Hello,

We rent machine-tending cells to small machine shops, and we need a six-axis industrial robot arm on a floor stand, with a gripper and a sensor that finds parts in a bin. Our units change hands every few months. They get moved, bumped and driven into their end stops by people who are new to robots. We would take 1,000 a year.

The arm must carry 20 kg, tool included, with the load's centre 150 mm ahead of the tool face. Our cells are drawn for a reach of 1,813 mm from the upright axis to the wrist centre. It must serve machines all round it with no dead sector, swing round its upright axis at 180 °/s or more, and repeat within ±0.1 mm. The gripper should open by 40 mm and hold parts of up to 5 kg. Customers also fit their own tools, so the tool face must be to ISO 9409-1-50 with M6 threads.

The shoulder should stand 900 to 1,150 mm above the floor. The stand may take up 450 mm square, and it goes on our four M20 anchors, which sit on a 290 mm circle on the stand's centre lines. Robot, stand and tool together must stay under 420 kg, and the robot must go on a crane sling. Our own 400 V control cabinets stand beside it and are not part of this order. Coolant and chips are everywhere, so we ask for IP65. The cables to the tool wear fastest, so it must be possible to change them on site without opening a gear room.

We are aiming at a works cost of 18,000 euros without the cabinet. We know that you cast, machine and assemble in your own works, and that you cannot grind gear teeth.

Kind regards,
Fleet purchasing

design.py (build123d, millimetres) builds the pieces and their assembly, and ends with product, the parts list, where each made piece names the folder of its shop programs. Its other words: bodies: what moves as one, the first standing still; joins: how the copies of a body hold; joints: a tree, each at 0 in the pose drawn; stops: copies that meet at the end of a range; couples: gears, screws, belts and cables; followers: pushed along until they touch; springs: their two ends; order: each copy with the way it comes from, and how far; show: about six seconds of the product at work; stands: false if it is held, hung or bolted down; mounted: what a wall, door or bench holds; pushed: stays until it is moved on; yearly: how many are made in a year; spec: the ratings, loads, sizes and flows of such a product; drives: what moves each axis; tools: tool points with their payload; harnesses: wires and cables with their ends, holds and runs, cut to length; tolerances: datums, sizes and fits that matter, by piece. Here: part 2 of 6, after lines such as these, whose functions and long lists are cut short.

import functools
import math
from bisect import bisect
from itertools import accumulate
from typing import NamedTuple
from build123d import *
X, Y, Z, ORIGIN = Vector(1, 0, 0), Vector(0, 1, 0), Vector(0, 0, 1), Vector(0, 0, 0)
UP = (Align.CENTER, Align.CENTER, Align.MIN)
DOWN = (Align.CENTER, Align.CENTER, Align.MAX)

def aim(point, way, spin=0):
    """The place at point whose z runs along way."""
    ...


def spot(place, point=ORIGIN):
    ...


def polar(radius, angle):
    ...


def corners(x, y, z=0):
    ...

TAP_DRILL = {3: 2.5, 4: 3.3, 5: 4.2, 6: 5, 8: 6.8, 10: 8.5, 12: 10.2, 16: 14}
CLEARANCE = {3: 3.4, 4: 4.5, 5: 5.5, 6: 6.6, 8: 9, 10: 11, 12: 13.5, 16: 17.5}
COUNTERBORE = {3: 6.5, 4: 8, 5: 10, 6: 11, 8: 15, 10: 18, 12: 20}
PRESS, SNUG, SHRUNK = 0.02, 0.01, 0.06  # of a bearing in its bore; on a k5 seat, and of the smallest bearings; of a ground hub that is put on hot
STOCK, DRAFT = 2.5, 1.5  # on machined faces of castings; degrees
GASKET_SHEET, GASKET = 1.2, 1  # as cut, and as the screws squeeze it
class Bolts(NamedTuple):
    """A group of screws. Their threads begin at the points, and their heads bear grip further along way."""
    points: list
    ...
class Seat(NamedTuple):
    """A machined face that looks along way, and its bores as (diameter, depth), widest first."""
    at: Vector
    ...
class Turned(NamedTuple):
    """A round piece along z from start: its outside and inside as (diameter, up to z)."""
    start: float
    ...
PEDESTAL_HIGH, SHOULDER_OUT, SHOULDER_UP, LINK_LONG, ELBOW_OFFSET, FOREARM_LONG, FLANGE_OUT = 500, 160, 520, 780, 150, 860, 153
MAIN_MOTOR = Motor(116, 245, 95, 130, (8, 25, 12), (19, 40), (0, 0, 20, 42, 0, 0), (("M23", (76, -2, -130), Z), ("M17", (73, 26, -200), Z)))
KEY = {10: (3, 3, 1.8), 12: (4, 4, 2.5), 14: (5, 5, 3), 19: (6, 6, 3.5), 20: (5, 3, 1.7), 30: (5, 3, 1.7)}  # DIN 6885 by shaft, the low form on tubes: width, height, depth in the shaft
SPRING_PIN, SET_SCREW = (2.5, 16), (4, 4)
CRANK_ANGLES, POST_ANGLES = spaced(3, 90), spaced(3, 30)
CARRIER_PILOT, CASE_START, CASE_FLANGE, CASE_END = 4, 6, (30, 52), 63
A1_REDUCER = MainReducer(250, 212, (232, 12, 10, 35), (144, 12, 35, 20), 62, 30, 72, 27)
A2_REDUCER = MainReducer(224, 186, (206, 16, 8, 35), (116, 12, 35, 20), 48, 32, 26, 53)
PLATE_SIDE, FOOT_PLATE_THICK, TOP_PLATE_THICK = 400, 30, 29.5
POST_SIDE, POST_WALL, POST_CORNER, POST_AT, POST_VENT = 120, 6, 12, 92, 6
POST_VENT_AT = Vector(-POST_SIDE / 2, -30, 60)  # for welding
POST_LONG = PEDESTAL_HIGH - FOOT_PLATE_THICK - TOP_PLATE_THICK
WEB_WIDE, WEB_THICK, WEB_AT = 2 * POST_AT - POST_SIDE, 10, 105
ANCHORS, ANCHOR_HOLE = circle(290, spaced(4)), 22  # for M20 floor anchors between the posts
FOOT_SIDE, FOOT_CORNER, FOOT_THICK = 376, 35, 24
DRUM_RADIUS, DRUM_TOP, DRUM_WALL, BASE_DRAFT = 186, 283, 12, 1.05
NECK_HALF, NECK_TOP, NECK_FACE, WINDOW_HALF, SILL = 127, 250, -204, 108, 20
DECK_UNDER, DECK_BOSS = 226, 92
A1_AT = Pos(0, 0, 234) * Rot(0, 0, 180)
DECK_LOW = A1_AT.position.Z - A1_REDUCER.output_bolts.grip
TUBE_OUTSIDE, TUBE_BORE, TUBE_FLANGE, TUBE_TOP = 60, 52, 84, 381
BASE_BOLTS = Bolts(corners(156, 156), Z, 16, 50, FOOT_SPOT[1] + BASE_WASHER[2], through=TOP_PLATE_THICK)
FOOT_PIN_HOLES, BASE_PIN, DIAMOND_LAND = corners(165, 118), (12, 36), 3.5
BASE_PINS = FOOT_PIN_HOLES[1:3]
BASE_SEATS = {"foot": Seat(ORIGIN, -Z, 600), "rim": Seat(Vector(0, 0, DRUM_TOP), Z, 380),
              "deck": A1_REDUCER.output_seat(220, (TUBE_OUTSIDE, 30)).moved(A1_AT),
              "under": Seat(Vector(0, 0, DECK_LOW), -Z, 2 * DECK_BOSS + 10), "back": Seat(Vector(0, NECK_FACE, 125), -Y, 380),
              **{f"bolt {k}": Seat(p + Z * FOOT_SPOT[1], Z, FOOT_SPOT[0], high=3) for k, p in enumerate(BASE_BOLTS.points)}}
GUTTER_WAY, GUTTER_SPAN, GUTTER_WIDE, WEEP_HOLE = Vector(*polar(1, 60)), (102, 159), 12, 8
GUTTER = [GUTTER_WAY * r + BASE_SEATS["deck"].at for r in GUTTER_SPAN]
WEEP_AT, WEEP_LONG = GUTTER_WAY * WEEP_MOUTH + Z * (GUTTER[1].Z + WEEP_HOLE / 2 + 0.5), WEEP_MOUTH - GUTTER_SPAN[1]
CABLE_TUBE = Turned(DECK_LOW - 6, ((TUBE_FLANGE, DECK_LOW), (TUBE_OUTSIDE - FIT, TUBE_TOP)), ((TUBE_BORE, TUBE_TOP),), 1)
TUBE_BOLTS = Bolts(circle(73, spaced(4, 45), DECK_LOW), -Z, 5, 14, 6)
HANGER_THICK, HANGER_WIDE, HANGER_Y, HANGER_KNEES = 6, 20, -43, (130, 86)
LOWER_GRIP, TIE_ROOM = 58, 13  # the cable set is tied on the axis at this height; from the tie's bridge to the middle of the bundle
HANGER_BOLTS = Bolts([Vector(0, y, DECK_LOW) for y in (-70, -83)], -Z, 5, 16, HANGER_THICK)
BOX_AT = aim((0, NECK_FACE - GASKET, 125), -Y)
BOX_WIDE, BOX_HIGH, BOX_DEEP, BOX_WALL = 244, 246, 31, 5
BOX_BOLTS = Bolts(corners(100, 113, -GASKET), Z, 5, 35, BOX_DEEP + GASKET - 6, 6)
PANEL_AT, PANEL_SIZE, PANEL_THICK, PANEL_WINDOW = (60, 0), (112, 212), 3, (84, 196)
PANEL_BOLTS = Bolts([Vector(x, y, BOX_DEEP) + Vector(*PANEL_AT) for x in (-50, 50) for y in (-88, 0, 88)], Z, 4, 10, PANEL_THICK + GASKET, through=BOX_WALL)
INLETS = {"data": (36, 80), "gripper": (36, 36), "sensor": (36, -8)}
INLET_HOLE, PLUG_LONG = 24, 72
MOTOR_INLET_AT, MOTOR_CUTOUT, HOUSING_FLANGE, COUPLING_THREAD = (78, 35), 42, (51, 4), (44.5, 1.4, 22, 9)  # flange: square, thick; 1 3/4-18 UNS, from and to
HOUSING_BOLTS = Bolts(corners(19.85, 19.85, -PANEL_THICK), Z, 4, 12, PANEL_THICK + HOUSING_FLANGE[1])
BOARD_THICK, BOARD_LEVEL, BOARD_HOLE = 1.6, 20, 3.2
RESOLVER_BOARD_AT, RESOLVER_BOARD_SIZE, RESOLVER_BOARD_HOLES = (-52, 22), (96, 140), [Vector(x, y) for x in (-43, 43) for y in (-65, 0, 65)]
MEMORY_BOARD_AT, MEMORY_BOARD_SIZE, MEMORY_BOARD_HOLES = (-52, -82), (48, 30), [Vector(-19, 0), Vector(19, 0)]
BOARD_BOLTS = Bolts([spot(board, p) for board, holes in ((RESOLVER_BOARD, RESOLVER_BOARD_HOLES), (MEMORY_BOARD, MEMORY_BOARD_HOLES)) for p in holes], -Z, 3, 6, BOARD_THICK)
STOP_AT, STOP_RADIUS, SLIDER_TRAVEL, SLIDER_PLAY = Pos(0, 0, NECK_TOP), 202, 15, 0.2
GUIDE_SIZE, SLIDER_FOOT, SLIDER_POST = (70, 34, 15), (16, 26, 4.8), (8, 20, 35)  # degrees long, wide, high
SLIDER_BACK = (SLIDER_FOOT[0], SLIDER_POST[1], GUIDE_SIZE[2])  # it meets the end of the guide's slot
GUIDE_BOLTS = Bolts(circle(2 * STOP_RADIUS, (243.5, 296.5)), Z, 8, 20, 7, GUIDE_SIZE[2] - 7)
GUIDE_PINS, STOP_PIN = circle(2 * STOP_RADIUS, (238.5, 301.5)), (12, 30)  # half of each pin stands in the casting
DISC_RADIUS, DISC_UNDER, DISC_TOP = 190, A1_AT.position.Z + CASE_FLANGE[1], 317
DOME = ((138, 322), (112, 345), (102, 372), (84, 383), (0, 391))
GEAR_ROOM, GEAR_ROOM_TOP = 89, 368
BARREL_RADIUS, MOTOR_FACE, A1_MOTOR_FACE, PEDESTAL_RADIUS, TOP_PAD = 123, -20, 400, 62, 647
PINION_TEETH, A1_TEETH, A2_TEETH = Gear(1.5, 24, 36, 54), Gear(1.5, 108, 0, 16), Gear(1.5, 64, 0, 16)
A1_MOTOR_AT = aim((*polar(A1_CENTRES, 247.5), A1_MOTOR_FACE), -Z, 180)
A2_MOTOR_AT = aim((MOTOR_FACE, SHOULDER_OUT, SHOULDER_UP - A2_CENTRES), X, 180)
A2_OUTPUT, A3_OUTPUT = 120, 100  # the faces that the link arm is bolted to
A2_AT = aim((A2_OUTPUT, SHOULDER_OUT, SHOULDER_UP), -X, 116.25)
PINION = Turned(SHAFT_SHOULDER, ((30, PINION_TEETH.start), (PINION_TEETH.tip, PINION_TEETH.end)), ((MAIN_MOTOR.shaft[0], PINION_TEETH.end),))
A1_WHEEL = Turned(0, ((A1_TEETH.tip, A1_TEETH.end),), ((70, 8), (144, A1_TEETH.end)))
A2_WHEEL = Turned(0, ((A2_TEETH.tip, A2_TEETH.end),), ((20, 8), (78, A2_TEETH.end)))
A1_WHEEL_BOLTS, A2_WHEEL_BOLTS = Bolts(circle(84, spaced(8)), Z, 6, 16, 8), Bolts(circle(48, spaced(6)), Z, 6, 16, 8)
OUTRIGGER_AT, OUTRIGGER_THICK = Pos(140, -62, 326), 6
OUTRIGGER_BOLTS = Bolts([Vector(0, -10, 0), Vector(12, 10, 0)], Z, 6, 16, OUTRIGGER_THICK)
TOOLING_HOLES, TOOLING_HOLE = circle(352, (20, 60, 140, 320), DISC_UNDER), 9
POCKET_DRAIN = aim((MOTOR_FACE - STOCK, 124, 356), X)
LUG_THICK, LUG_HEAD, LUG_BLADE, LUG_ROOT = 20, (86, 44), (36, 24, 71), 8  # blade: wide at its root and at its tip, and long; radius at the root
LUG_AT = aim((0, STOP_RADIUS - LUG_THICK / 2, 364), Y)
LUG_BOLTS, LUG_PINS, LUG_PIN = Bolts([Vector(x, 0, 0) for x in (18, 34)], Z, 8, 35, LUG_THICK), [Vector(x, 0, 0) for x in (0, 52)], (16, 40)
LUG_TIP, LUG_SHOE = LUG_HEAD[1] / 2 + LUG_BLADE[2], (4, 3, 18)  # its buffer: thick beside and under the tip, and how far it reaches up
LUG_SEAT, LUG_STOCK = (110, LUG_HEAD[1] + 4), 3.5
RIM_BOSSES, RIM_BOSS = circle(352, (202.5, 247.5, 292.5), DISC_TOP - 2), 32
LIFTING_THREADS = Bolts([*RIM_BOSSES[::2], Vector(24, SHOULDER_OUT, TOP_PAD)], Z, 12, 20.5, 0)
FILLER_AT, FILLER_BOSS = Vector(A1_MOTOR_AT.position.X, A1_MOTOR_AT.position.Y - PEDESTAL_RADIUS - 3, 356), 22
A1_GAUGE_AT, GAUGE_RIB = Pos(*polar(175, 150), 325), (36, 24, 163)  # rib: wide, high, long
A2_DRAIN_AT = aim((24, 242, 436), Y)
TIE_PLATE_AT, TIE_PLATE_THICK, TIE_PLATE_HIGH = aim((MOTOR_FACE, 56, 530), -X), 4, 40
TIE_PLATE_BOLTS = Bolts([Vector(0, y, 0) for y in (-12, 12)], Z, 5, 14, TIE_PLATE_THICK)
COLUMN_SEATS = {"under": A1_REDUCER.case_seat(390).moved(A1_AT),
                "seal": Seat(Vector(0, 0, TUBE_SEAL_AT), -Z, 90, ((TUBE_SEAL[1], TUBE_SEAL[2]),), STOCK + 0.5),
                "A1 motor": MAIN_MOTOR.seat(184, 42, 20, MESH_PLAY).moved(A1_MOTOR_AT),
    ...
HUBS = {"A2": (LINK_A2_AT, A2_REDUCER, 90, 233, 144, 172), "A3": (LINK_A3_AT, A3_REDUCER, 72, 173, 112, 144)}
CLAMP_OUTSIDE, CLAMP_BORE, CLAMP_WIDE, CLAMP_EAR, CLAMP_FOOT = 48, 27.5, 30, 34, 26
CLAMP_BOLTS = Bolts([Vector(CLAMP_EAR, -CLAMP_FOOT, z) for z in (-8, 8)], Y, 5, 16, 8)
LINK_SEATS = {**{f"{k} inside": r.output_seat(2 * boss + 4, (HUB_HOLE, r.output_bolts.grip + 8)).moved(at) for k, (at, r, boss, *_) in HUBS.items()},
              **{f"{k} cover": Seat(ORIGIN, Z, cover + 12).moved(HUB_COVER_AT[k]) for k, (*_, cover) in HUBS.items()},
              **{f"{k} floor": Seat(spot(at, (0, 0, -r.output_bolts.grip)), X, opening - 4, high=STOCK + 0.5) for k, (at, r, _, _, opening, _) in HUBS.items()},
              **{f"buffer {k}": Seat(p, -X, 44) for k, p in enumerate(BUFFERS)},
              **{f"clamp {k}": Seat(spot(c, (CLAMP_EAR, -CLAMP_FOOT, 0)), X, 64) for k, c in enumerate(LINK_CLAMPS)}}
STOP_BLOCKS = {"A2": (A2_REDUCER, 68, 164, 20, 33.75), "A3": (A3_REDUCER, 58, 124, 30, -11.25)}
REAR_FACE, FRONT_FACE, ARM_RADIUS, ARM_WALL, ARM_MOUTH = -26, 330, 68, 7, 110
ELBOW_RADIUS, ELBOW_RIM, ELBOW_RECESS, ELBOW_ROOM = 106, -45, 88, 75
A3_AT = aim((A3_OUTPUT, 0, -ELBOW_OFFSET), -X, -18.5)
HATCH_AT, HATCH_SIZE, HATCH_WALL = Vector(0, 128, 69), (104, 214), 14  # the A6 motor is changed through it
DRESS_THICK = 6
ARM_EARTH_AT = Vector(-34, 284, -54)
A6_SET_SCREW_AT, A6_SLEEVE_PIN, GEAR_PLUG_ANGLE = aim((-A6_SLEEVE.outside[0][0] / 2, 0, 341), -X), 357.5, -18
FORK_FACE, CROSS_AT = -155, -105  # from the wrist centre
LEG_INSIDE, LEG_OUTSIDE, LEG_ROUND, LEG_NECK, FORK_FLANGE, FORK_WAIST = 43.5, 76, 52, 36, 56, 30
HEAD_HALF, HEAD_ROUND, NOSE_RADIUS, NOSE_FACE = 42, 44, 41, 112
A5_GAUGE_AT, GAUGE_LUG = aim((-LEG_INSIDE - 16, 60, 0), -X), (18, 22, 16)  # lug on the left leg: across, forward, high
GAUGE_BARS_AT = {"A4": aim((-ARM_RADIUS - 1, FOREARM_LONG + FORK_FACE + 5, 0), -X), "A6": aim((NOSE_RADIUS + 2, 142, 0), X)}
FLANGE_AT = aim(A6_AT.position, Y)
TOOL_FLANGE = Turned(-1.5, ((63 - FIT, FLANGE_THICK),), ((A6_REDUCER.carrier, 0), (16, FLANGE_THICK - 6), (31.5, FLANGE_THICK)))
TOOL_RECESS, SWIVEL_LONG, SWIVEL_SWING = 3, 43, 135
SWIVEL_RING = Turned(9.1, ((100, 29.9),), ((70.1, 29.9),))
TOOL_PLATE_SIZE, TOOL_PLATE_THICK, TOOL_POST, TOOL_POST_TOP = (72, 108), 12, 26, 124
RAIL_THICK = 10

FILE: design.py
RAIL_BOLTS = Bolts([Vector(0, -up, TOOL_PLATE_THICK) for up in (72, 116)], -Z, 5, 20, 9, TOOL_PLATE_THICK + TOOL_RECESS - 9)
SENSOR_BOLTS = Bolts([Vector(x, 121, 0) for x in (96, 116)], Z, 5, 20, RAIL_THICK)
SENSOR_AT, SENSOR_SIZE, SENSOR_FOOT = Pos(0, 288, 165) * Rot(-10, 0, 0), (80, 98, 46), (14, 36, 30)  # it looks down at the fingers; foot: thick, long, high
SENSOR_SOCKET = aim((SENSOR_SIZE[0] / 2, -25, 0), X)

# ---------------------------------------------------------------- hose package

HOSE, HOLDER_OUTSIDE, HOLDER_WIDE, HOLDER_FOOT = 34, 76, 30, (40, 39)  # a corrugated conduit NW29, where it is gripped; foot: wide, high
# the swivel holder grips the hose at its front end, and its bell keeps the hose from kinking: radius and place along the hose
TOOL_HOLDER_AT, BELL_OUTSIDE, BELL_SPAN = Pos(0, 170, 153), 104, (-62, -8, 10)
BELL = ((HOSE / 2, BELL_SPAN[1]), (38, -28), (47, BELL_SPAN[0]))
BRACKET_THICK, BRACKET_WIDE, BRACKET_HEEL, BRACKET_TOP = 6, 44, 37, 98
BRACKET_FACE = FLANGE_OUT + SWIVEL_RING.start
BRACKET_BOLTS = Bolts([Vector(x, BRACKET_FACE, 49) for x in (-12, 12)], -Y, 5, 16, BRACKET_THICK)
TOOL_HOLDER_BOLTS = Bolts([Vector(x, 124, BRACKET_TOP) for x in (-12, 12)], -Z, 5, 16, BRACKET_THICK)
PROTECTOR_AT, PROTECTOR = aim((0, 14, 157), (0, 1, -0.06)), (52, 24)
DRESS_SPAN, DRESS_SIDES, DRESS_LUG, DRESS_UNDER = (-50, 635), (-64, 72), (-94, 100), HATCH_AT.Z + GASKET  # lug for the strut: how far out, and long
DRESS_TOP = DRESS_UNDER + DRESS_THICK
TIE_SLOT, TIE_SLOTS = (5, 10), [Vector(DRESS_SIDES[1] - 10, y) for y in (150, -20)]  # for the cables of the rear motors
ARM_HOLDER_AT = Pos(-220, 286, 139)
STRUT_THICK, STRUT_KNEES, STRUT_WIDE = 5, (-58, -104, -156), (84, 44)  # its toe and its two bends; wide at the toe and under the holder
HOLDER_BOLTS = Bolts([Vector(x, 0, -HOLDER_FOOT[1]) for x in (-12, 12)], -Z, 5, 14, STRUT_THICK)
STRUT_BOLTS = Bolts([Vector(-76, ARM_HOLDER_AT.position.Y + y, DRESS_TOP) for y in (-28, 28)], Z, 6, 12, STRUT_THICK, through=DRESS_THICK)
# the dress plate's front end is screwed to a pad on the forearm: wide, from, to
DRESS_PAD = (48, 612, 646)
DRESS_PAD_BOLTS = Bolts([Vector(x, 624, DRESS_UNDER) for x in (-14, 14)], Z, 6, 16, DRESS_THICK)
# The retractor's tube is an extrusion that stands on two legs; its own y points down. It is unscrewed from above, with the hose in it.
RETRACTOR_AT, RETRACTOR, RETRACTOR_WALL, RETRACTOR_SPAN = aim((0, 0, 135), Y), 80, 4, (207, 640)
RETRACTOR_BORE, RETRACTOR_THROAT, RETRACTOR_HIGH = RETRACTOR - 2 * RETRACTOR_WALL, 61, RETRACTOR_AT.position.Z - DRESS_TOP
RETRACTOR_LEG, RETRACTOR_KEEL = (24, 54, 5), (14, 9)  # leg: from x, to x, thick; keel: wide, and the wall's thickness there
FOOT_BOLTS = Bolts([Vector(x, y, DRESS_TOP) for x in (-47, 47) for y in (245, 435, 625)], Z, 5, 10, RETRACTOR_LEG[2], through=DRESS_THICK)
HEAD_HOLE = 12  # in each foot, round the head of a screw of the hatch
# a screw that is tightened against the keel stands as a pin in the guide ring, and another in the abutment
KEEL_BOLTS = Bolts([Vector(0, RETRACTOR_BORE / 2 + RETRACTOR_KEEL[1], z) for z in (216, 610)], Y, 6, 12, 0, through=RETRACTOR_KEEL[1])
GUIDE_RING = Turned(RETRACTOR_SPAN[0] - 6, ((RETRACTOR, RETRACTOR_SPAN[0]), (RETRACTOR_BORE - 0.4, 225)), ((70, 206), (RETRACTOR_THROAT, 225)), 2)
# the spring seat is a split ring, which is snapped round the hose before that is drawn in: its rib lies in a groove of the corrugation
SPRING_SEAT = Turned(GUIDE_RING.end, ((RETRACTOR_BORE - 1, GUIDE_RING.end + 16),), tuple((HOSE + d, GUIDE_RING.end + z) for d, z in ((2, 6.5), (-3, 9.5), (2, 16))), 0.6)
SEAT_MIDDLE = Z * (SPRING_SEAT.start + SPRING_SEAT.end) / 2
HOSE_IN, HOSE_OUT = 30, 292
SEAT_AT = RETRACTOR_AT * Pos(0, 0, HOSE_IN)
SPRING_WIRE, SPRING_OUTSIDE, SPRING_COILS, SPRING_FREE, SPRING_END = 3.6, 61, 15, 455, 642
# the spring stands in a groove of the seat, and has play there and in the abutment's skirt, for its coils widen as they close
SPRING_START, SPRING_PLAY = SPRING_SEAT.start + 4, 3
# the abutment's skirt guides the spring and ends the stroke; a rubber trumpet on its spigot leads the hose out
ABUTMENT = Turned(SPRING_SEAT.end + HOSE_IN + HOSE_OUT, ((RETRACTOR_BORE - 0.4, RETRACTOR_SPAN[1]), (RETRACTOR, 645), (67, 655)), ((SPRING_OUTSIDE + SPRING_PLAY, SPRING_END), (SPRING_OUTSIDE - 2 * SPRING_WIRE, 645), (RETRACTOR_THROAT, 655)), 0.6)
TRUMPET_OUTSIDE, TRUMPET_THROAT, TRUMPET_STEP, TRUMPET_END = 73, 50, 672, 715
HOSE_PLATE_OUTLINE, HOSE_PLATE_THICK = ((175, 16), (293, 16), (318, 104), (292, 160), (184, 146), (162, 74)), 4
ELBOW_AT, ELBOW_BEND, ELBOW_FLANGE, ELBOW_OUTSIDE, ELBOW_HOLE = Pos(222, 104, HOSE_PLATE_THICK) * Rot(0, 0, -25), 46, 64, 50, 28
ELBOW_BOLTS = Bolts(corners(26, 26), -Z, 4, 12, HOSE_PLATE_THICK, through=8)

# conduit brackets
OUTRIGGER_BEND, OUTRIGGER_FOLD, OUTRIGGER_TAB = 41, 30, (84, 156, 76)  # tab: from x, to x, length
OUTRIGGER_TAB_AT = Pos(0, OUTRIGGER_FOLD, 2 * OUTRIGGER_THICK) * Rot(OUTRIGGER_BEND, 0, 0) * Pos(0, 0, -OUTRIGGER_THICK)  # on the tab's upper face
COLUMN_CLAMPS = [Location(Plane((44, -34, OUTRIGGER_THICK + CLAMP_FOOT), Y, X)),
                 OUTRIGGER_TAB_AT * Location(Plane((132, 56, CLAMP_FOOT), -X, Y))]
SHEET_CLAMP_BOLTS = CLAMP_BOLTS._replace(length=14, through=OUTRIGGER_THICK)

# Each earth screw clamps a ring terminal on a lock washer. The hanger has three: from the supply, to the links and to the connector box
EARTH_WASHER, BONDING_WASHER, RING_TERMINAL = (10, 5.3, 0.6), (15, 8.4, 0.8), 0.8
BOX_EARTH_AT, PANEL_EARTH_AT, LINK_EARTH_AT = Vector(6, -92, 14), Vector(36, -66, BOX_DEEP + GASKET), Vector(246, 0, 250)
# for each: the piece that it goes into, its place and way out, and the wall that is tapped through
EARTH_PLACES = {**{k: ("base", Vector(0, HANGER_Y - HANGER_THICK, z), -Y, HANGER_THICK) for k, z in (("supply", 150), ("links", 170), ("strap", 190))},
                "column": ("column", Vector(MOTOR_FACE, 92, 486), -X, 0), "link": ("link", LINK_EARTH_AT, X, 0), "arm": ("arm", ARM_EARTH_AT, -Z, 0),
                "box": ("box", BOX_EARTH_AT, -Z, 0), "panel": ("box", PANEL_EARTH_AT, -Z, 0)}
EARTH_BOLTS = {k: Bolts([at], way, 5, 10, EARTH_WASHER[2] + RING_TERMINAL, through=through) for k, (_, at, way, through) in EARTH_PLACES.items()}
HANGER_EARTHS = [EARTH_BOLTS[k] for k, (on, *_) in EARTH_PLACES.items() if on == "base"]
LINK_SEATS["earth"] = Seat(LINK_EARTH_AT, X, 44)
# the 16 mm2 bonding lead from the cabinet is screwed to the right side of the base's neck
BONDING_BOLT = Bolts([Vector(0, 0, 0)], Z, 8, 12, BONDING_WASHER[2] + 1.2).moved(Pos(NECK_HALF, -172, -STOCK) * Rot(0, -BASE_DRAFT, 0) * aim(Z * 110, X))

# Mastering: with A2 at -90, A3 at 90 and the others at 0, the pin of each cartridge drops into a notch in the neighbouring link
CARTRIDGE, CARTRIDGE_REACH, LONG_CARTRIDGE_REACH, CARTRIDGE_NOSE = Bolts([ORIGIN], Z, 6, 15, 0), 16, 40, 4.5
NOTCH = (6, 2.3)  # a drill's point: diameter, depth
# the gauges of A2 and A3 stand on posts under two case screws of their reducers: the first of these, and the cartridge's level
GAUGE_POSTS, GAUGE_POST = {"A2": (10, -3), "A3": (8, 0.5)}, (14, 15, 10, 5)  # post: wide, thick, its foot's height, how far it runs past the cartridge


def gauge_post_at(axis):
    """On its reducer: x runs from screw to screw, y along the axis, and z outward from the post's inner face."""
    first, bolts = GAUGE_POSTS[axis][0], STOP_BLOCKS[axis][0].case_bolts
    a, b = bolts.points[first:first + 2]
    middle = Vector((a + b).X / 2, (a + b).Y / 2)
    return Location(Plane(middle - middle.normalized() * GAUGE_POST[1] / 2, b - a, middle))


def gauge_post_bolts(axis):
    first = GAUGE_POSTS[axis][0]
    return STOP_BLOCKS[axis][0].case_bolts.only((first, first + 1), GAUGE_POST[2])


def hub_notch(axis, reducer_at):
    """Across from the cartridge, on the link arm's hub; reducer_at: in the link arm's coordinates, as it stands for mastering."""
    post = gauge_post_at(axis)
    return reducer_at * post * Pos(0, GAUGE_POSTS[axis][1], HUBS[axis][2] - post.position.length)


CARTRIDGE_THREADS = {"column": CARTRIDGE.moved(A1_GAUGE_AT), "fork": CARTRIDGE._replace(through=-A5_GAUGE_AT.position.X - LEG_INSIDE).moved(A5_GAUGE_AT)}
NOTCHES = {"base": [Pos(0, 0, DRUM_TOP - A1_GAUGE_AT.position.Z) * A1_GAUGE_AT],
           "link": [hub_notch("A2", Pos(0, -SHOULDER_OUT, -SHOULDER_UP) * A2_AT), hub_notch("A3", Pos(0, 0, LINK_LONG + ELBOW_OFFSET) * A3_AT)],
           "fork": [aim((-FORK_FLANGE, GAUGE_BARS_AT["A4"].position.Y - FOREARM_LONG, 0), -X)], "head": [aim((-NOSE_RADIUS, A5_GAUGE_AT.position.Y, 0), -X)],
           "flange": [aim((TOOL_FLANGE.outside[0][0] / 2, 0, GAUGE_BARS_AT["A6"].position.Y - FLANGE_AT.position.Y), X)]}

# Each gear room has a plug to fill it and one to drain it, each listed with the wall that it goes through. A1 to A3 and the wrist's spur gears run in
# synthetic gear oil ISO VG 150. The wrist's reducers come sealed, with their grease.
OIL_PLUG = (10, 1, 8)  # DIN 906: thread, pitch, length
OIL_WAY = OIL_PLUG[0] - OIL_PLUG[1]
# A1 drains through the reducer's carrier, under a crank, into a gallery in a rib of the deck, and out through the drum's front right
A1_DRAIN, GALLERY_LEVEL, GALLERY_RIB = Vector(*polar(74, CRANK_ANGLES[1])), 224, (20, 9)  # rib: wide, and how far it reaches under the gallery's middle
DRAIN_PORT = spot(A1_AT, A1_DRAIN)
GALLERY_WAY = Vector(DRAIN_PORT.X, DRAIN_PORT.Y).normalized()
GALLERY_MOUTH = round(DRUM_RADIUS - GALLERY_LEVEL * math.tan(math.radians(BASE_DRAFT)), 1)
OIL_PLUGS = {"base": ((aim(GALLERY_WAY * GALLERY_MOUTH + Z * GALLERY_LEVEL, GALLERY_WAY), GALLERY_MOUTH - A1_DRAIN.length),),
             "column": ((aim((MOTOR_FACE - STOCK, SHOULDER_OUT, SHOULDER_UP + 72), -X), 32), (aim((0, SHOULDER_OUT + BARREL_RADIUS, SHOULDER_UP), Y) * Pos(24, 0, -0.6), 38),
                        (aim(FILLER_AT, -Y), 24), (A2_DRAIN_AT, 70)),
             "arm": [(aim(Vector(14, 0, -ELBOW_OFFSET) + way * (ELBOW_RADIUS - 0.4), way), 36) for way in (-Z, -Y)],
             "gear case": [(Rot(0, 0, angle) * aim((0, ARM_RADIUS, z), Y), wall) for angle, z, wall in (
                 (GEAR_PLUG_ANGLE, 386, 38), (GEAR_PLUG_ANGLE, A6_SET_SCREW_AT.position.Z, 56), (-110, 386, 22))]}
# The two rooms of the bevel gears get a weighed dose of semi-fluid gear grease NLGI 00 through the upper plug, and drain by the lower. It fills them
# to two thirds, so that the air left holds the pressure on their seals under 0.3 bar when they warm by 45 K.
GREASE_PLUG = (6, 5)
GREASE_PLUGS = {"fork": [(aim((0, CROSS_AT, side * FORK_WAIST), side * Z), FORK_WAIST - 22) for side in (-1, 1)],
                "head": [(aim((6, 0, side * HEAD_ROUND), side * Z), HEAD_ROUND - 13) for side in (-1, 1)]}
GREASE_THREADS = {k: [Bolts([ORIGIN], Z, *GREASE_PLUG, 0, through=7).moved(at) for at, _ in plugs] for k, plugs in GREASE_PLUGS.items()}


# ---------------------------------------------------------------- sculpted bodies

def section(x, y0, y1, z0, z1, n, slope):
    """The outline across X at x: y0 to y1 wide at z = 0, z0 to z1 high. n: 2 an ellipse, 3 full, 6 nearly square. Both halves lean in by slope, the draft."""
    y, half, edges = (y0 + y1) / 2, (y1 - y0) / 2, []
    for high in (z1, z0):
        lean = min(slope * abs(high), 0.6 * half)
        turns = [k * math.pi / 400 for k in range(401)]
        rise = [abs(math.sin(t)) ** (2 / n) if 0 < k < 400 else 0 for k, t in enumerate(turns)]
        fine = [Vector(x, y + (half - lean * r) * math.copysign(abs(math.cos(t)) ** (2 / n), math.cos(t)), high * r) for t, r in zip(turns, rise)]
        run = [0, *accumulate((b - a).length for a, b in zip(fine, fine[1:]))]
        spots = [(bisect(run, s := run[-1] * k / 12) - 1, s) for k in range(1, 12)]
        points = [fine[0], *(fine[i] + (fine[i + 1] - fine[i]) * ((s - run[i]) / (run[i + 1] - run[i])) for i, s in spots), fine[-1]]
        ways = [Vector(0, -lean, way * high).normalized() * (run[-1] / 12) for way in (1, -1)]
        edges.append(Edge.make_spline(points, ways, parameters=list(range(13)), scale=False))
    return Wire(edges)


def barrel(row, depth, inner):
    """Rows that close an end over depth, round about y; their sides run toward those of the inner row."""
    x, y0, y1, z0, z1, n = row
    steps = [(f, depth * (1 - math.sqrt(1 - f * f))) for f in (0.12, 0.2, 0.3, 0.4, 0.5, 0.6, 0.7, 0.8, 0.87, 0.93, 0.97, 0.99, 1)]
    return [(x + s, y0 + (inner[1] - y0) * s / (inner[0] - x), y1 + (inner[2] - y1) * s / (inner[0] - x), z0 * f, z1 * f, n) for f, s in steps]


def even(rows):
    """Rows at even steps, on curves that pass through the given ones and never overshoot them."""
    steps = [math.hypot(b[0] - a[0], max(abs(v - u) for u, v in zip(a[1:5], b[1:5]))) for a, b in zip(rows, rows[1:])]
    rates = [[(v - u) / h for u, v in zip(a, b)] for a, b, h in zip(rows, rows[1:], steps)]
    slopes = [rates[0], *([2 * p * q / (p + q) if p * q > 0 else 0 for p, q in zip(a, b)] for a, b in zip(rates, rates[1:])), rates[-1]]
    out, count = [], min(max(round(sum(steps) / 25), 12), 40)
    for i in range(count):
        s, k = i * sum(steps) / (count - 1), 0
        while k < len(steps) - 1 and s > steps[k]:
            s, k = s - steps[k], k + 1
        t, h = s / steps[k], steps[k]
        out.append([(1 + 2 * t) * (1 - t) ** 2 * a + t * (1 - t) ** 2 * h * p + t * t * (3 - 2 * t) * b + t * t * (t - 1) * h * q for a, b, p, q in zip(rows[k], rows[k + 1], slopes[k], slopes[k + 1])])
    return out


def body(rows, at, wall=0, barrels=None):
    """A smooth solid along at's x through rows (x, y0, y1, half height, fullness), parted at z = 0. With wall: the room inside it."""
    rows = [(x, y0, y1, -high, high, n) for x, y0, y1, high, n in rows]
    if wall:
        near = [(rows[max(k - 1, 0)], rows[min(k + 1, len(rows) - 1)]) for k in range(len(rows))]
        rows = [(r[0], *(r[i] + wall * math.hypot(1, (b[i] - a[i]) / (b[0] - a[0])) * (1 if i % 2 else -1) for i in range(1, 5)), r[5]) for r, (a, b) in zip(rows, near)]
    if barrels:
        first, last = (rows[0][0] + wall, *rows[0][1:]), (rows[-1][0] - wall, *rows[-1][1:])
        rows = barrel(first, barrels[0] - wall, rows[1]) + rows[1:-1] + barrel(last, wall - barrels[1], rows[-2])[::-1]
    return Solid.make_loft([at * section(*r, math.tan(math.radians(DRAFT))) for r in even(rows)])


def boss(at, way, radius, deep, pull, stock=STOCK):
    """A round cast boss behind the face at, with its stock; it has draft for a pattern drawn along pull."""
    way, slope = Vector(way), math.tan(math.radians(DRAFT))
    with BuildPart() as cast:
        if abs(way.dot(pull)) > 0.9:
            with Locations(aim(at + way * stock, way)):
                Cone(radius + slope * (deep + stock), radius, deep + stock, align=DOWN)
        else:
            with Locations(aim(at - way * deep, way)):
                Cylinder(radius, deep + stock + 10, align=UP)
            add(ridge(at + way * (stock + 0.6 * slope * radius - 0.5), way, pull, radius + 2), mode=Mode.SUBTRACT)
    return cast.part


def ridge(at, way, pull, half):
    """What is cut from a face that lies along the pull, to give it draft both ways from at."""
    drop = half * math.tan(math.radians(1.1))
    with BuildPart() as wedge:
        with BuildSketch(Plane(at, pull, pull.cross(way))):
            Polygon((-half, -drop), (0, 0), (half, -drop), (half, 20), (-half, 20), align=None)
        extrude(amount=half, both=True)
    return wedge.part


def drafted(sketch, plane, above, below):
    """A sketch on the parting, drawn out both ways with draft."""
    with BuildPart() as block:
        for amount in filter(None, (above, -below)):
            extrude(plane * sketch, abs(amount), dir=plane.z_dir * amount, taper=DRAFT)
    return block.part


# ---------------------------------------------------------------- features

def rods(places, diameter, start, end, mode=Mode.ADD):
    """Cylinders from start to end along the z of each place."""
    with Locations([(p if isinstance(p, Location) else Pos(Vector(p))) * Pos(0, 0, min(start, end)) for p in places]):
        Cylinder(diameter / 2, abs(end - start), align=UP, mode=mode)


def holes(places, diameter, start, end):
    rods(places, diameter, start, end, Mode.SUBTRACT)


def spin(outline, mode=Mode.ADD, places=(Location(),)):
    """Revolves an outline of (radius, z) about the z of each place."""
    outline = [p for p, q in zip(outline, [*outline[1:], outline[0]]) if math.dist(p, q) > 1e-6]
    solid = Solid.revolve(Face(Wire.make_polygon([(r, 0, z) for r, z in outline])), 360, Axis.Z)
    with Locations(list(places)):
        add(solid, mode=mode)


def turn(piece):
    spin(piece.contour() + (piece.contour(True)[::-1] or [(0, piece.end), (0, piece.start)]))


def ring(outside, inside, start, end, mode=Mode.ADD):
    spin([(inside / 2, start), (outside / 2, start), (outside / 2, end), (inside / 2, end)], mode)


def clear(*groups):
    """Clearance holes, with their counterbores."""
    for b in groups:
        r, wide = CLEARANCE[b.size] / 2, COUNTERBORE[b.size] / 2 if b.sunk else CLEARANCE[b.size] / 2
        top = b.grip + b.sunk + 1
        spin([(0, -1), (r, -1), (r, b.grip), (wide, b.grip), (wide, top), (0, top)], Mode.SUBTRACT, [aim(p, b.way) for p in b.points])


def tap(*groups):
    for b in groups:
        r, core = b.size / 2, TAP_DRILL[b.size] / 2
        floor = [(0, -b.through - 1), (r, -b.through - 1)] if b.through else [(0, -b.drilled), (core, -b.drilled), (core, -b.thread), (r, -b.thread)]
        spin([*floor, (r, 1), (0, 1)], Mode.SUBTRACT, [aim(p, b.way) for p in b.points])


LEAD_IN = 0.5


def machine(seats):
    """Cuts faces and bores; the first bore of each seat has a lead-in."""
    for s in seats.values():
        outline, z = [(0, s.high), (s.across / 2, s.high), (s.across / 2, 0)] if s.across else [(0, 0)], 0
        for k, (d, depth) in enumerate(s.bores):
            outline += [(d / 2, z)] if k else [(d / 2 + LEAD_IN, 0), (d / 2, -LEAD_IN)]
            outline, z = outline + [(d / 2, -depth)], -depth
        if len(outline) > 1:
            spin(outline + [(0, z)], Mode.SUBTRACT, [aim(s.at, s.way)])


def service_holes(name):
    """A piece's thread for a zeroing cartridge, its mastering notches, and the threads of its oil and grease plugs."""
    if name in CARTRIDGE_THREADS:
        tap(CARTRIDGE_THREADS[name])
    if name in NOTCHES:
        r, deep = NOTCH[0] / 2, NOTCH[1]
        spin([(0, -deep), (r, 0.6 * r - deep), (r, 1), (0, 1)], Mode.SUBTRACT, NOTCHES[name])
    for (place, wall), thread in zip(GREASE_PLUGS.get(name, ()), GREASE_THREADS.get(name, ())):
        holes([place], TAP_DRILL[thread.size], 0, -wall)
        tap(thread)
    for place, wall in OIL_PLUGS.get(name, ()):
        r, core, deep = OIL_PLUG[0] / 2, OIL_WAY / 2, OIL_PLUG[2] + 2
        spin([(0, 2), (r, 2), (r, -deep), (core, -deep), (core, -wall), (0, -wall)], Mode.SUBTRACT, [place])


def dowel_holes(places, diameter, depth):
    """Reamed along -z of each place, with a lead-in."""
    r = diameter / 2
    spin([(0, -depth), (r, -depth), (r, -LEAD_IN), (r + LEAD_IN, 0), (0, 0)], Mode.SUBTRACT, places)


def keyway_depth(shaft):
    _, high, sunk = KEY[shaft]
    return shaft / 2 + high - sunk + 0.2


def keyway(shaft, start, end):
    """A hub's keyway, toward +x."""
    with Locations((0, 0, start)):
        Box(keyway_depth(shaft), KEY[shaft][0], end - start, align=(Align.MIN, Align.CENTER, Align.MIN), mode=Mode.SUBTRACT)


def key(shaft, z, length, mode=Mode.ADD):
    """A round-ended key on a shaft's +x side, or the seat for it."""
    wide, high, sunk = KEY[shaft]
    play = 0 if mode == Mode.SUBTRACT else PRESS
    with BuildSketch(Plane((shaft / 2 - sunk, 0, z), Z, X)) as outline:
        SlotOverall(length - play, wide - play)
    extrude(outline.sketch, high, mode=mode)


def pin_holes(*levels):
    """For spring pins, along y."""
    holes([aim((0, 0, z), Y) for z in levels], SPRING_PIN[0], -SPRING_PIN[1], SPRING_PIN[1])


def set_screw_thread(place):
    return Bolts([ORIGIN], Z, *SET_SCREW, 0, through=SET_SCREW[1]).moved(place)


def tooth_flank(module, teeth, backlash, steps=3):
    """Radius and half angle along an involute tooth of 20 degrees, from root to tip."""
    pitch, pressure = module * teeth / 2, math.radians(20)
    base, root, tip = pitch * math.cos(pressure), pitch - 1.25 * module, pitch + module
    roll = lambda r: math.tan(a := math.acos(min(base / r, 1))) - a
    half = (math.pi * module / 2 - backlash) / (2 * pitch) + roll(pitch)
    low = max(root, base)
    return [(r, half - roll(r)) for r in ([root] if root < base else []) + [low + (tip - 0.02 - low) * (k / (steps - 1)) ** 1.2 for k in range(steps)]]


def cut_teeth(gear):
    """Cuts the gaps of a spur gear; a tooth stands on +x."""
    flank, step = tooth_flank(gear.module, gear.teeth, gear.backlash), 2 * math.pi / gear.teeth
    edges, side = [], lambda at, way: [Vector(r * math.cos(at + way * a), r * math.sin(at + way * a)) for r, a in flank]
    for at in (k * step for k in range(gear.teeth)):
        rising, falling = side(at, -1), side(at, 1)
        beyond = Vector(*polar(gear.tip / 2 + 0.3, math.degrees(at)))
        edges += [Edge.make_line(falling[0], side(at + step, -1)[0])]
        for points in (rising, falling):
            edges += [Edge.make_three_point_arc(*points[-3:]), Edge.make_line(points[-1], beyond)] + [Edge.make_line(*points[:2])] * (len(points) > 3)
    gaps = Face(Wire.make_circle(gear.tip / 2 + 2), [Wire(edges)])
    add(Solid.extrude(Pos(0, 0, gear.start - 0.01) * gaps, Z * (gear.end - gear.start + 0.02)), mode=Mode.SUBTRACT)


def cycloid(pins, pin_circle, pin, throw):
    """The outline of a disc that rolls in a ring of pins, 0.15 clear of them."""
    points = []
    for k in range(8 * (pins - 1)):
        t = 2 * math.pi * k / (8 * (pins - 1))
        normal = Vector(pin_circle * math.cos(t) - throw * pins * math.cos(pins * t), pin_circle * math.sin(t) - throw * pins * math.sin(pins * t)).normalized()
        points.append(Vector(pin_circle * math.cos(t) - throw * math.cos(pins * t), pin_circle * math.sin(t) - throw * math.sin(pins * t)) - normal * (pin / 2 + 0.15))
    return Face(Wire([Edge.make_spline(points, periodic=True)]))


def folded(points, thick, plane, width):
    """A strip bent along its middle line, with an inner radius of one thickness, extruded both ways from plane."""
    with BuildPart() as strip:
        with BuildSketch(plane):
            with BuildLine():
                FilletPolyline(*points, radius=1.5 * thick)
            trace(line_width=thick)
        extrude(amount=width / 2, both=True)
    return strip.part


def oblong(x, y, wide, high, radius=0):
    with BuildSketch() as outline:
        with Locations((x, y)):
            RectangleRounded(wide, high, radius) if radius else Rectangle(wide, high)
    return outline.sketch


def rounded_polygon(points, radius):
    with BuildSketch() as outline:
        Polygon(*points, align=None)
        fillet(outline.vertices(), radius)
    return outline.sketch


def plate(outline, thick, *openings, cleared=(), tapped=()):
    """A flat piece on z = 0, with round openings as (centre, diameter)."""
    with BuildPart() as flat:
        extrude(outline, thick, dir=Z)
        for centre, diameter in openings:
            holes([centre], diameter, -1, thick + 1)
        clear(*cleared)
        tap(*tapped)
    return flat.part


def gasket(outline, bolts):
    """It lies under z = 0, and is drawn as cut."""
    with BuildPart() as sheet:
        extrude(outline, GASKET_SHEET, dir=-Z)
        holes([(p.X, p.Y) for p in bolts.points], CLEARANCE[bolts.size], -GASKET_SHEET, 0)
    return sheet.part


def turned(piece, cleared=(), tapped=(), gear=None, keyed=None, key_seats=(), pinned=()):
    with BuildPart() as part:
        turn(piece)
        for seat in key_seats:
            key(*seat, Mode.SUBTRACT)
        if pinned:
            pin_holes(*pinned)
        clear(*cleared)
        tap(*tapped)
        if gear:
            cut_teeth(gear)
        if keyed:
            keyway(keyed, piece.start, piece.end)
    return part.part


# ---------------------------------------------------------------- pedestal

def plate_outline():
    return oblong(0, 0, PLATE_SIDE, PLATE_SIDE, 3)


def make_foot_plate():
    return plate(plate_outline(), FOOT_PLATE_THICK, *((p, ANCHOR_HOLE) for p in ANCHORS))


def make_top_plate():
    """Its upper face is z = 0."""
    with BuildPart() as top:
        extrude(plate_outline(), TOP_PLATE_THICK, dir=-Z)
        tap(BASE_BOLTS)
        holes(BASE_PINS, BASE_PIN[0], 0, -BASE_PIN[1] / 2)
    return top.part


def make_post():
    with BuildPart() as post:
        with BuildSketch():
            RectangleRounded(POST_SIDE, POST_SIDE, POST_CORNER)
            RectangleRounded(POST_SIDE - 2 * POST_WALL, POST_SIDE - 2 * POST_WALL, POST_CORNER - POST_WALL, mode=Mode.SUBTRACT)
        extrude(amount=POST_LONG)
        holes([aim(POST_VENT_AT, X)], POST_VENT, -1, POST_WALL + 1)
    return post.part


def make_web():
    with BuildPart() as web:
        Box(WEB_WIDE, WEB_THICK, POST_LONG, align=UP)
    return web.part


# ---------------------------------------------------------------- base

def base_skin():
    slope, high = math.tan(math.radians(BASE_DRAFT)), DRUM_TOP + STOCK
    deck, rim = A1_AT.position.Z + CARRIER_PILOT + STOCK, DRUM_RADIUS - slope * high
    with BuildPart() as skin:
        with BuildSketch(Plane.XY.offset(-STOCK)):
            RectangleRounded(FOOT_SIDE, FOOT_SIDE, FOOT_CORNER)
        extrude(amount=FOOT_THICK + STOCK, taper=DRAFT)
        fillet(skin.edges().group_by(Axis.Z)[-1], 4)
        with BuildSketch(Plane((0, NECK_FACE - 5.9, -STOCK))):
            RectangleRounded(2 * NECK_HALF, 120, 7, align=(Align.CENTER, Align.MIN))
        extrude(amount=NECK_TOP + 2 * STOCK, taper=BASE_DRAFT)
        spin([(0, 0), (DRUM_RADIUS, 0), (rim, high), (0, high)])
        spin([(0, deck), (rim - DRUM_WALL - 8, deck), (rim - DRUM_WALL - 2, deck + 6), (rim - DRUM_WALL, high), (0, high)], Mode.SUBTRACT)
    return skin.part


def base_room():
    """The core: the cable room under the deck, its window at the back, and the hole for the cable tube."""
    wide, low = DRUM_RADIUS - DRUM_WALL, DECK_LOW - STOCK
    with BuildPart() as room:
        spin([(0, -30), (wide - 1, -30), (wide, -STOCK), (wide - 4, DECK_UNDER - 8), (wide - 12, DECK_UNDER), (DECK_BOSS + 12, DECK_UNDER), (DECK_BOSS, low),
              (TUBE_OUTSIDE / 2 - STOCK, low), (TUBE_OUTSIDE / 2 - STOCK - 1, DECK_UNDER + 40), (0, DECK_UNDER + 40)])
        with BuildSketch(Plane((0, -120, (SILL + DECK_UNDER - 2) / 2), X, -Y)):
            RectangleRounded(2 * WINDOW_HALF, DECK_UNDER - 2 - SILL, 16)
        extrude(amount=100)
        with BuildSketch(Plane(GALLERY_WAY * (DECK_BOSS - 4) + Z * (GALLERY_LEVEL - GALLERY_RIB[1]), Z.cross(GALLERY_WAY), GALLERY_WAY)):
            Trapezoid(GALLERY_RIB[0], 2 * GALLERY_RIB[1], 100, align=(Align.CENTER, Align.MIN))
        extrude(amount=DRUM_RADIUS - DECK_BOSS, mode=Mode.SUBTRACT)
    return room.part


NECK_MILLED = (184, 250)  # the neck's top, between these radii
PORT_DEEP = DRAIN_PORT.Z - GALLERY_LEVEL + OIL_WAY / 2

def make_base():
    with BuildPart() as base:
        add(base_skin())
        add(base_room(), mode=Mode.SUBTRACT)
        machine(BASE_SEATS)
        ring(2 * NECK_MILLED[1], 2 * NECK_MILLED[0], NECK_TOP, NECK_TOP + 10, Mode.SUBTRACT)
        clear(BASE_BOLTS, A1_REDUCER.output_bolts.moved(A1_AT))
        dowel_holes([aim(p, -Z) for p in FOOT_PIN_HOLES], BASE_PIN[0] + PRESS, FOOT_THICK + 1)
        dowel_holes([STOP_AT * Pos(p) for p in GUIDE_PINS], STOP_PIN[0] - PRESS, STOP_PIN[1] / 2)
        tap(TUBE_BOLTS, HANGER_BOLTS, BOX_BOLTS.moved(BOX_AT), GUIDE_BOLTS.moved(STOP_AT), BONDING_BOLT)
        holes([DRAIN_PORT], OIL_WAY, 1, -PORT_DEEP)
        with BuildSketch(Plane((GUTTER[0] + GUTTER[1]) / 2, GUTTER_WAY, Z)):
            SlotCenterToCenter(GUTTER_SPAN[1] - GUTTER_SPAN[0], GUTTER_WIDE)
        extrude(amount=GUTTER_WIDE, mode=Mode.SUBTRACT)
        holes([aim(WEEP_AT, GUTTER_WAY)], WEEP_HOLE, 1, -WEEP_LONG)
        service_holes("base")
    return base.part


def make_cable_tube():
    return turned(CABLE_TUBE, cleared=[TUBE_BOLTS])


HANGER_LINE = [(-DECK_BOSS, DECK_LOW - HANGER_THICK / 2), *((y - HANGER_THICK / 2, z) for y, z in (
    (HANGER_Y, DECK_LOW - HANGER_THICK / 2), (HANGER_Y, HANGER_KNEES[0]), (-TIE_ROOM, HANGER_KNEES[1]), (-TIE_ROOM, LOWER_GRIP - 10)))]


def make_cable_hanger():
    """The cable set is tied to its tongue."""
    with BuildPart() as hanger:
        add(folded(HANGER_LINE, HANGER_THICK, Plane.YZ, HANGER_WIDE))
        clear(HANGER_BOLTS)
        tap(*HANGER_EARTHS)
    return hanger.part


def box_opening():
    """The inside of the box at its joint face, which leaves lugs for the screws."""
    with BuildSketch() as opening:
        Rectangle(BOX_WIDE - 2 * BOX_WALL - 4, BOX_HIGH - 2 * BOX_WALL - 4)
        for p in BOX_BOLTS.points:
            with Locations((math.copysign(abs(p.X) + 6, p.X), math.copysign(abs(p.Y) + 6, p.Y))):
                Rectangle(30, 30, mode=Mode.SUBTRACT)
        fillet(opening.vertices(), 4)
    return opening.sketch


def box_skin():
    with BuildPart() as skin:
        with BuildSketch(Plane.XY.offset(-STOCK)):
            RectangleRounded(BOX_WIDE, BOX_HIGH, 8)
        extrude(amount=BOX_DEEP + STOCK, taper=DRAFT)
        fillet(skin.edges().group_by(Axis.Z)[-1], 3)
    return skin.part


def box_room():
    """The core, which leaves the posts for the boards and the earth screw standing."""
    floor = BOX_DEEP - BOX_WALL
    with BuildPart() as room:
        add(drafted(box_opening(), Plane.XY.offset(-STOCK), floor + STOCK, 14))
        fillet(room.edges().group_by(Axis.Z)[-1], 2.5)
        with Locations([Pos(p.X, p.Y, floor + 1) for p in BOARD_BOLTS.points]):
            Cone(4, 4.5, floor + 1 - BOARD_LEVEL + 1.5, align=DOWN, mode=Mode.SUBTRACT)
        with Locations((BOX_EARTH_AT.X, BOX_EARTH_AT.Y, floor + 1)):
            Cone(5.5, 6, floor + 1 - BOX_EARTH_AT.Z + 1.5, align=DOWN, mode=Mode.SUBTRACT)
        with BuildSketch(Plane((*PANEL_AT, floor - 4))):
            RectangleRounded(*PANEL_WINDOW, 8)
        extrude(amount=BOX_WALL + 14, taper=DRAFT)
    return room.part


BOX_SEATS = {"joint": Seat(ORIGIN, -Z, 380), **{k: Seat(p, -Z, 12, high=3) for k, p in enumerate((*BOARD_BOLTS.points, BOX_EARTH_AT))}}


def make_connector_box():
    with BuildPart() as box:
        add(box_skin())
        add(box_room(), mode=Mode.SUBTRACT)
        machine(BOX_SEATS)
        clear(BOX_BOLTS)
        tap(PANEL_BOLTS, BOARD_BOLTS, EARTH_BOLTS["box"])
    return box.part


def make_box_gasket():
    return gasket(oblong(0, 0, BOX_WIDE, BOX_HIGH, 8) - box_opening(), BOX_BOLTS)


def make_panel_gasket():
    return gasket(oblong(*PANEL_AT, *PANEL_SIZE, 5) - oblong(*PANEL_AT, *PANEL_WINDOW, 8), PANEL_BOLTS)


def make_connector_panel():
    return plate(oblong(*PANEL_AT, *PANEL_SIZE, 5), PANEL_THICK, (MOTOR_INLET_AT, MOTOR_CUTOUT), *((at, INLET_HOLE) for at in INLETS.values()),
                 ((PANEL_EARTH_AT.X, PANEL_EARTH_AT.Y), CLEARANCE[5]), cleared=[PANEL_BOLTS.moved(Pos(0, 0, -BOX_DEEP)), HOUSING_BOLTS.moved(Pos(*MOTOR_INLET_AT, PANEL_THICK))])


def make_resolver_board():
    return plate(Rectangle(*RESOLVER_BOARD_SIZE), BOARD_THICK, *((p, BOARD_HOLE) for p in RESOLVER_BOARD_HOLES))


def make_memory_board():
    return plate(Rectangle(*MEMORY_BOARD_SIZE), BOARD_THICK, *((p, BOARD_HOLE) for p in MEMORY_BOARD_HOLES))


GUIDE_POCKET = (SLIDER_FOOT[0] + 2 * SLIDER_TRAVEL, SLIDER_FOOT[1] + SLIDER_PLAY, SLIDER_FOOT[2] + SLIDER_PLAY)
GUIDE_SLOT = (GUIDE_POCKET[0], SLIDER_BACK[1] + 1)
SLIDER_CORNER = 4


def stop_arc(degrees, wide, corner=SLIDER_CORNER - 0.5):
    """A piece of the slider's track round A1, at the back."""
    with BuildSketch() as outline:
        Circle(STOP_RADIUS + wide / 2)
        Circle(STOP_RADIUS - wide / 2, mode=Mode.SUBTRACT)
        Polygon((0, 0), *(polar(2 * STOP_RADIUS, 270 + side * degrees / 2) for side in (-1, 1)), align=None, mode=Mode.INTERSECT)
        fillet(outline.vertices(), corner)
    return outline.sketch


def make_stop_guide():
    with BuildPart() as guide:
        extrude(stop_arc(*GUIDE_SIZE[:2]), GUIDE_SIZE[2], dir=Z)
        extrude(stop_arc(*GUIDE_POCKET[:2]), GUIDE_POCKET[2], dir=Z, mode=Mode.SUBTRACT)
        extrude(stop_arc(*GUIDE_SLOT), GUIDE_SIZE[2], dir=Z, mode=Mode.SUBTRACT)
        clear(GUIDE_BOLTS)
        holes(GUIDE_PINS, STOP_PIN[0] + PRESS, 0, GUIDE_SIZE[2])
    return guide.part


def make_stop_slider():
    with BuildPart() as slider:
        for degrees, wide, high in (SLIDER_FOOT, SLIDER_BACK, SLIDER_POST):
            extrude(stop_arc(degrees, wide, SLIDER_CORNER), high, dir=Z)
    return slider.part


# ---------------------------------------------------------------- column

def column_skin():
    low, motor, side = DISC_UNDER - STOCK, A1_MOTOR_AT.position, MAIN_MOTOR.square / 2 + 3
    reducer_side, seat_low = A2_OUTPUT - CASE_FLANGE[1] + STOCK, A2_MOTOR_AT.position.Z - side - 3
    with BuildSketch() as shoulder:  # y, z
        Polygon((36, 360), (60, 316), (168, 316), (150, 350), (176, seat_low - 2), (SHOULDER_OUT + side + 8, seat_low), (SHOULDER_OUT + 96, 460), (52, 500), (44, 420), align=None)
        fillet(shoulder.vertices().filter_by(lambda v: 340 < v.Y < 430), 14)
        with Locations((SHOULDER_OUT, SHOULDER_UP)):
            Circle(BARREL_RADIUS)
    with BuildSketch() as pocket:  # y, z; on the link arm's side
        Polygon((58, 396), (88, 396), (106, 378), (114, 334), (140, 334), (134, 352), (160, 396), (160, 440), (63, 470), align=None)
        with Locations((SHOULDER_OUT, SHOULDER_UP)):
            Circle(A2_REDUCER.flange / 2 + 4, mode=Mode.SUBTRACT)
        fillet(pocket.vertices(), 4)
    with BuildSketch() as pedestal:  # x, y: round toward the left, and widest on the parting
        with Locations((motor.X, motor.Y)):
            Circle(PEDESTAL_RADIUS - 1)
        Polygon((motor.X, motor.Y - PEDESTAL_RADIUS + 1), (0, motor.Y - PEDESTAL_RADIUS), (24, motor.Y - PEDESTAL_RADIUS + 18), (24, motor.Y + PEDESTAL_RADIUS - 18),
                (0, motor.Y + PEDESTAL_RADIUS), (motor.X, motor.Y + PEDESTAL_RADIUS - 1), align=None)
    with BuildPart() as skin:
        with BuildSketch(Plane.XZ):
            with BuildLine():
                Polyline(DOME[-2], DOME[-1], (0, low), (DISC_RADIUS, low), (DISC_RADIUS, DISC_TOP - 7))
                RadiusArc((DISC_RADIUS, DISC_TOP - 7), (DISC_RADIUS - 7, DISC_TOP), -7.5)
                Line((DISC_RADIUS - 7, DISC_TOP), DOME[0])
                Spline(*DOME[:-1], tangents=((-1, 0.15), (-1, 0.12)))
            make_face()
        revolve(axis=Axis.Z)
        add(drafted(shoulder.sketch, Plane.YZ, reducer_side, STOCK - MOTOR_FACE))
        extrude(Plane.XY.offset(DISC_TOP - 3) * pedestal.sketch, A1_MOTOR_FACE - DISC_TOP - 10, dir=Z)
        add(drafted(oblong(motor.Y, A1_MOTOR_FACE - 9, 2 * side + 8, 28, 4), Plane.YZ, 26, side - motor.X))
        add(drafted(oblong(SHOULDER_OUT, TOP_PAD - 9, 52, 25, 4), Plane.YZ, 44, 16))
        add(drafted(oblong(OUTRIGGER_AT.position.Y, OUTRIGGER_AT.position.Z - 6, 46, 24, 6), Plane.YZ, OUTRIGGER_AT.position.X + 24, 0))
        add(drafted(oblong(A1_GAUGE_AT.position.Y, DISC_TOP + 3, *GAUGE_RIB[:2], 6), Plane.YZ, 0, GAUGE_RIB[2]))
        add(drafted(oblong(LUG_AT.position.Y + LUG_STOCK - 28, LUG_AT.position.Z + 6, 56, LUG_SEAT[1] + 12, 4), Plane.YZ, reducer_side, STOCK - MOTOR_FACE))
        add(drafted(oblong(FILLER_AT.Y + 5, FILLER_AT.Z, 12, FILLER_BOSS, 3), Plane.YZ, 0, FILLER_BOSS / 2 - FILLER_AT.X))
        with BuildSketch(Plane.XY.offset(low)):  # each boss on the rim runs into the disc toward the parting
            with Locations([(p.X - math.copysign(RIM_BOSS / 2, p.X), p.Y) for p in RIM_BOSSES]):
                SlotCenterToCenter(RIM_BOSS, RIM_BOSS)
        extrude(amount=DISC_TOP - low)
        extrude(Plane.YZ.offset(reducer_side) * pocket.sketch, reducer_side - 4, dir=-X, taper=DRAFT, mode=Mode.SUBTRACT)
        with Locations(aim((6, SHOULDER_OUT, SHOULDER_UP), X)):  # room for the A2 gears
            Cone(A2_REDUCER.pilot / 2 - 4.5, A2_REDUCER.pilot / 2 - 2, reducer_side - 6, align=UP, mode=Mode.SUBTRACT)
    return skin.part


def column_room():
    """The core: the underside of the disc, and the room for the A1 gears."""
    low, pilot, tube = DISC_UNDER - STOCK, A1_REDUCER.pilot / 2 - STOCK, TUBE_OUTSIDE / 2 + 2
    with BuildPart() as room:
        spin([(0, low - 42), (DISC_RADIUS + 6, low - 20), (DISC_RADIUS + 6, low), (168, low), (163, low + 19), (137, low + 22), (132, low), (pilot, low), (pilot, DISC_UNDER + 24),
              (GEAR_ROOM, DISC_UNDER + 54), (GEAR_ROOM - 1, GEAR_ROOM_TOP - 4), (GEAR_ROOM - 6, GEAR_ROOM_TOP), (tube, GEAR_ROOM_TOP), (tube, 410), (0, 413)])
        spin([(0, 16), (36, 16), (42, 22), (42, 72), (36, 78), (0, 78)], places=[A1_MOTOR_AT])
    return room.part


def make_column():
    with BuildPart() as column:
        add(column_skin())
        add(column_room(), mode=Mode.SUBTRACT)
        machine(COLUMN_SEATS)
        with Locations(LUG_AT * Pos(LUG_PINS[1] / 2)):
            Box(*LUG_SEAT, LUG_STOCK + 1, align=UP, mode=Mode.SUBTRACT)
        tap(A1_REDUCER.case_bolts.moved(A1_AT), A2_REDUCER.case_bolts.moved(A2_AT), MAIN_MOTOR.bolts.moved(A1_MOTOR_AT), MAIN_MOTOR.bolts.moved(A2_MOTOR_AT),
            OUTRIGGER_BOLTS.moved(OUTRIGGER_AT), LUG_BOLTS.moved(LUG_AT), TIE_PLATE_BOLTS.moved(TIE_PLATE_AT), EARTH_BOLTS["column"], LIFTING_THREADS)
        holes(TOOLING_HOLES, TOOLING_HOLE, 0, DISC_TOP - DISC_UNDER + 4)
        holes([POCKET_DRAIN], TOOLING_HOLE, -1, 30)
        holes([A1_GAUGE_AT], TAP_DRILL[CARTRIDGE.size], 0, -LONG_CARTRIDGE_REACH)
        dowel_holes([LUG_AT * Pos(p) for p in LUG_PINS], LUG_PIN[0] - PRESS, LUG_PIN[1] / 2)
        service_holes("column")
    return column.part


def make_main_pinion():
    return turned(PINION, gear=PINION_TEETH, keyed=MAIN_MOTOR.shaft[0])


def make_a1_wheel():
    return turned(A1_WHEEL, cleared=[A1_WHEEL_BOLTS], gear=A1_TEETH)


def make_a2_wheel():
    return turned(A2_WHEEL, cleared=[A2_WHEEL_BOLTS], gear=A2_TEETH)


def lug_outline():
    (long, high), (root, tip, _), straight = LUG_HEAD, LUG_BLADE, LUG_TIP - LUG_SHOE[2]
    with BuildSketch() as outline:
        Polygon((-root / 2, -high / 2), (long - root / 2, -high / 2), (long - root / 2, high / 2), (root / 2, high / 2), (tip / 2, straight), (tip / 2, LUG_TIP),
                (-tip / 2, LUG_TIP), (-tip / 2, straight), (-root / 2, high / 2), align=None)
        fillet(outline.vertices().sort_by_distance((root / 2, high / 2, 0))[0], LUG_ROOT)
    return outline.sketch


def make_stop_lug():
    return plate(lug_outline(), LUG_THICK, *((p, LUG_PIN[0] + PRESS) for p in LUG_PINS), cleared=[LUG_BOLTS])


def make_lug_buffer():
    """A shoe of hard rubber round the lug's tip, which takes the knock as it picks up the slider."""
    (side, under, up), tip = LUG_SHOE, LUG_BLADE[1]
    return plate(oblong(0, LUG_TIP + (under - up) / 2, tip + 2 * side, up + under, 1.5) - oblong(0, LUG_TIP - up, tip, 2 * up), LUG_THICK)
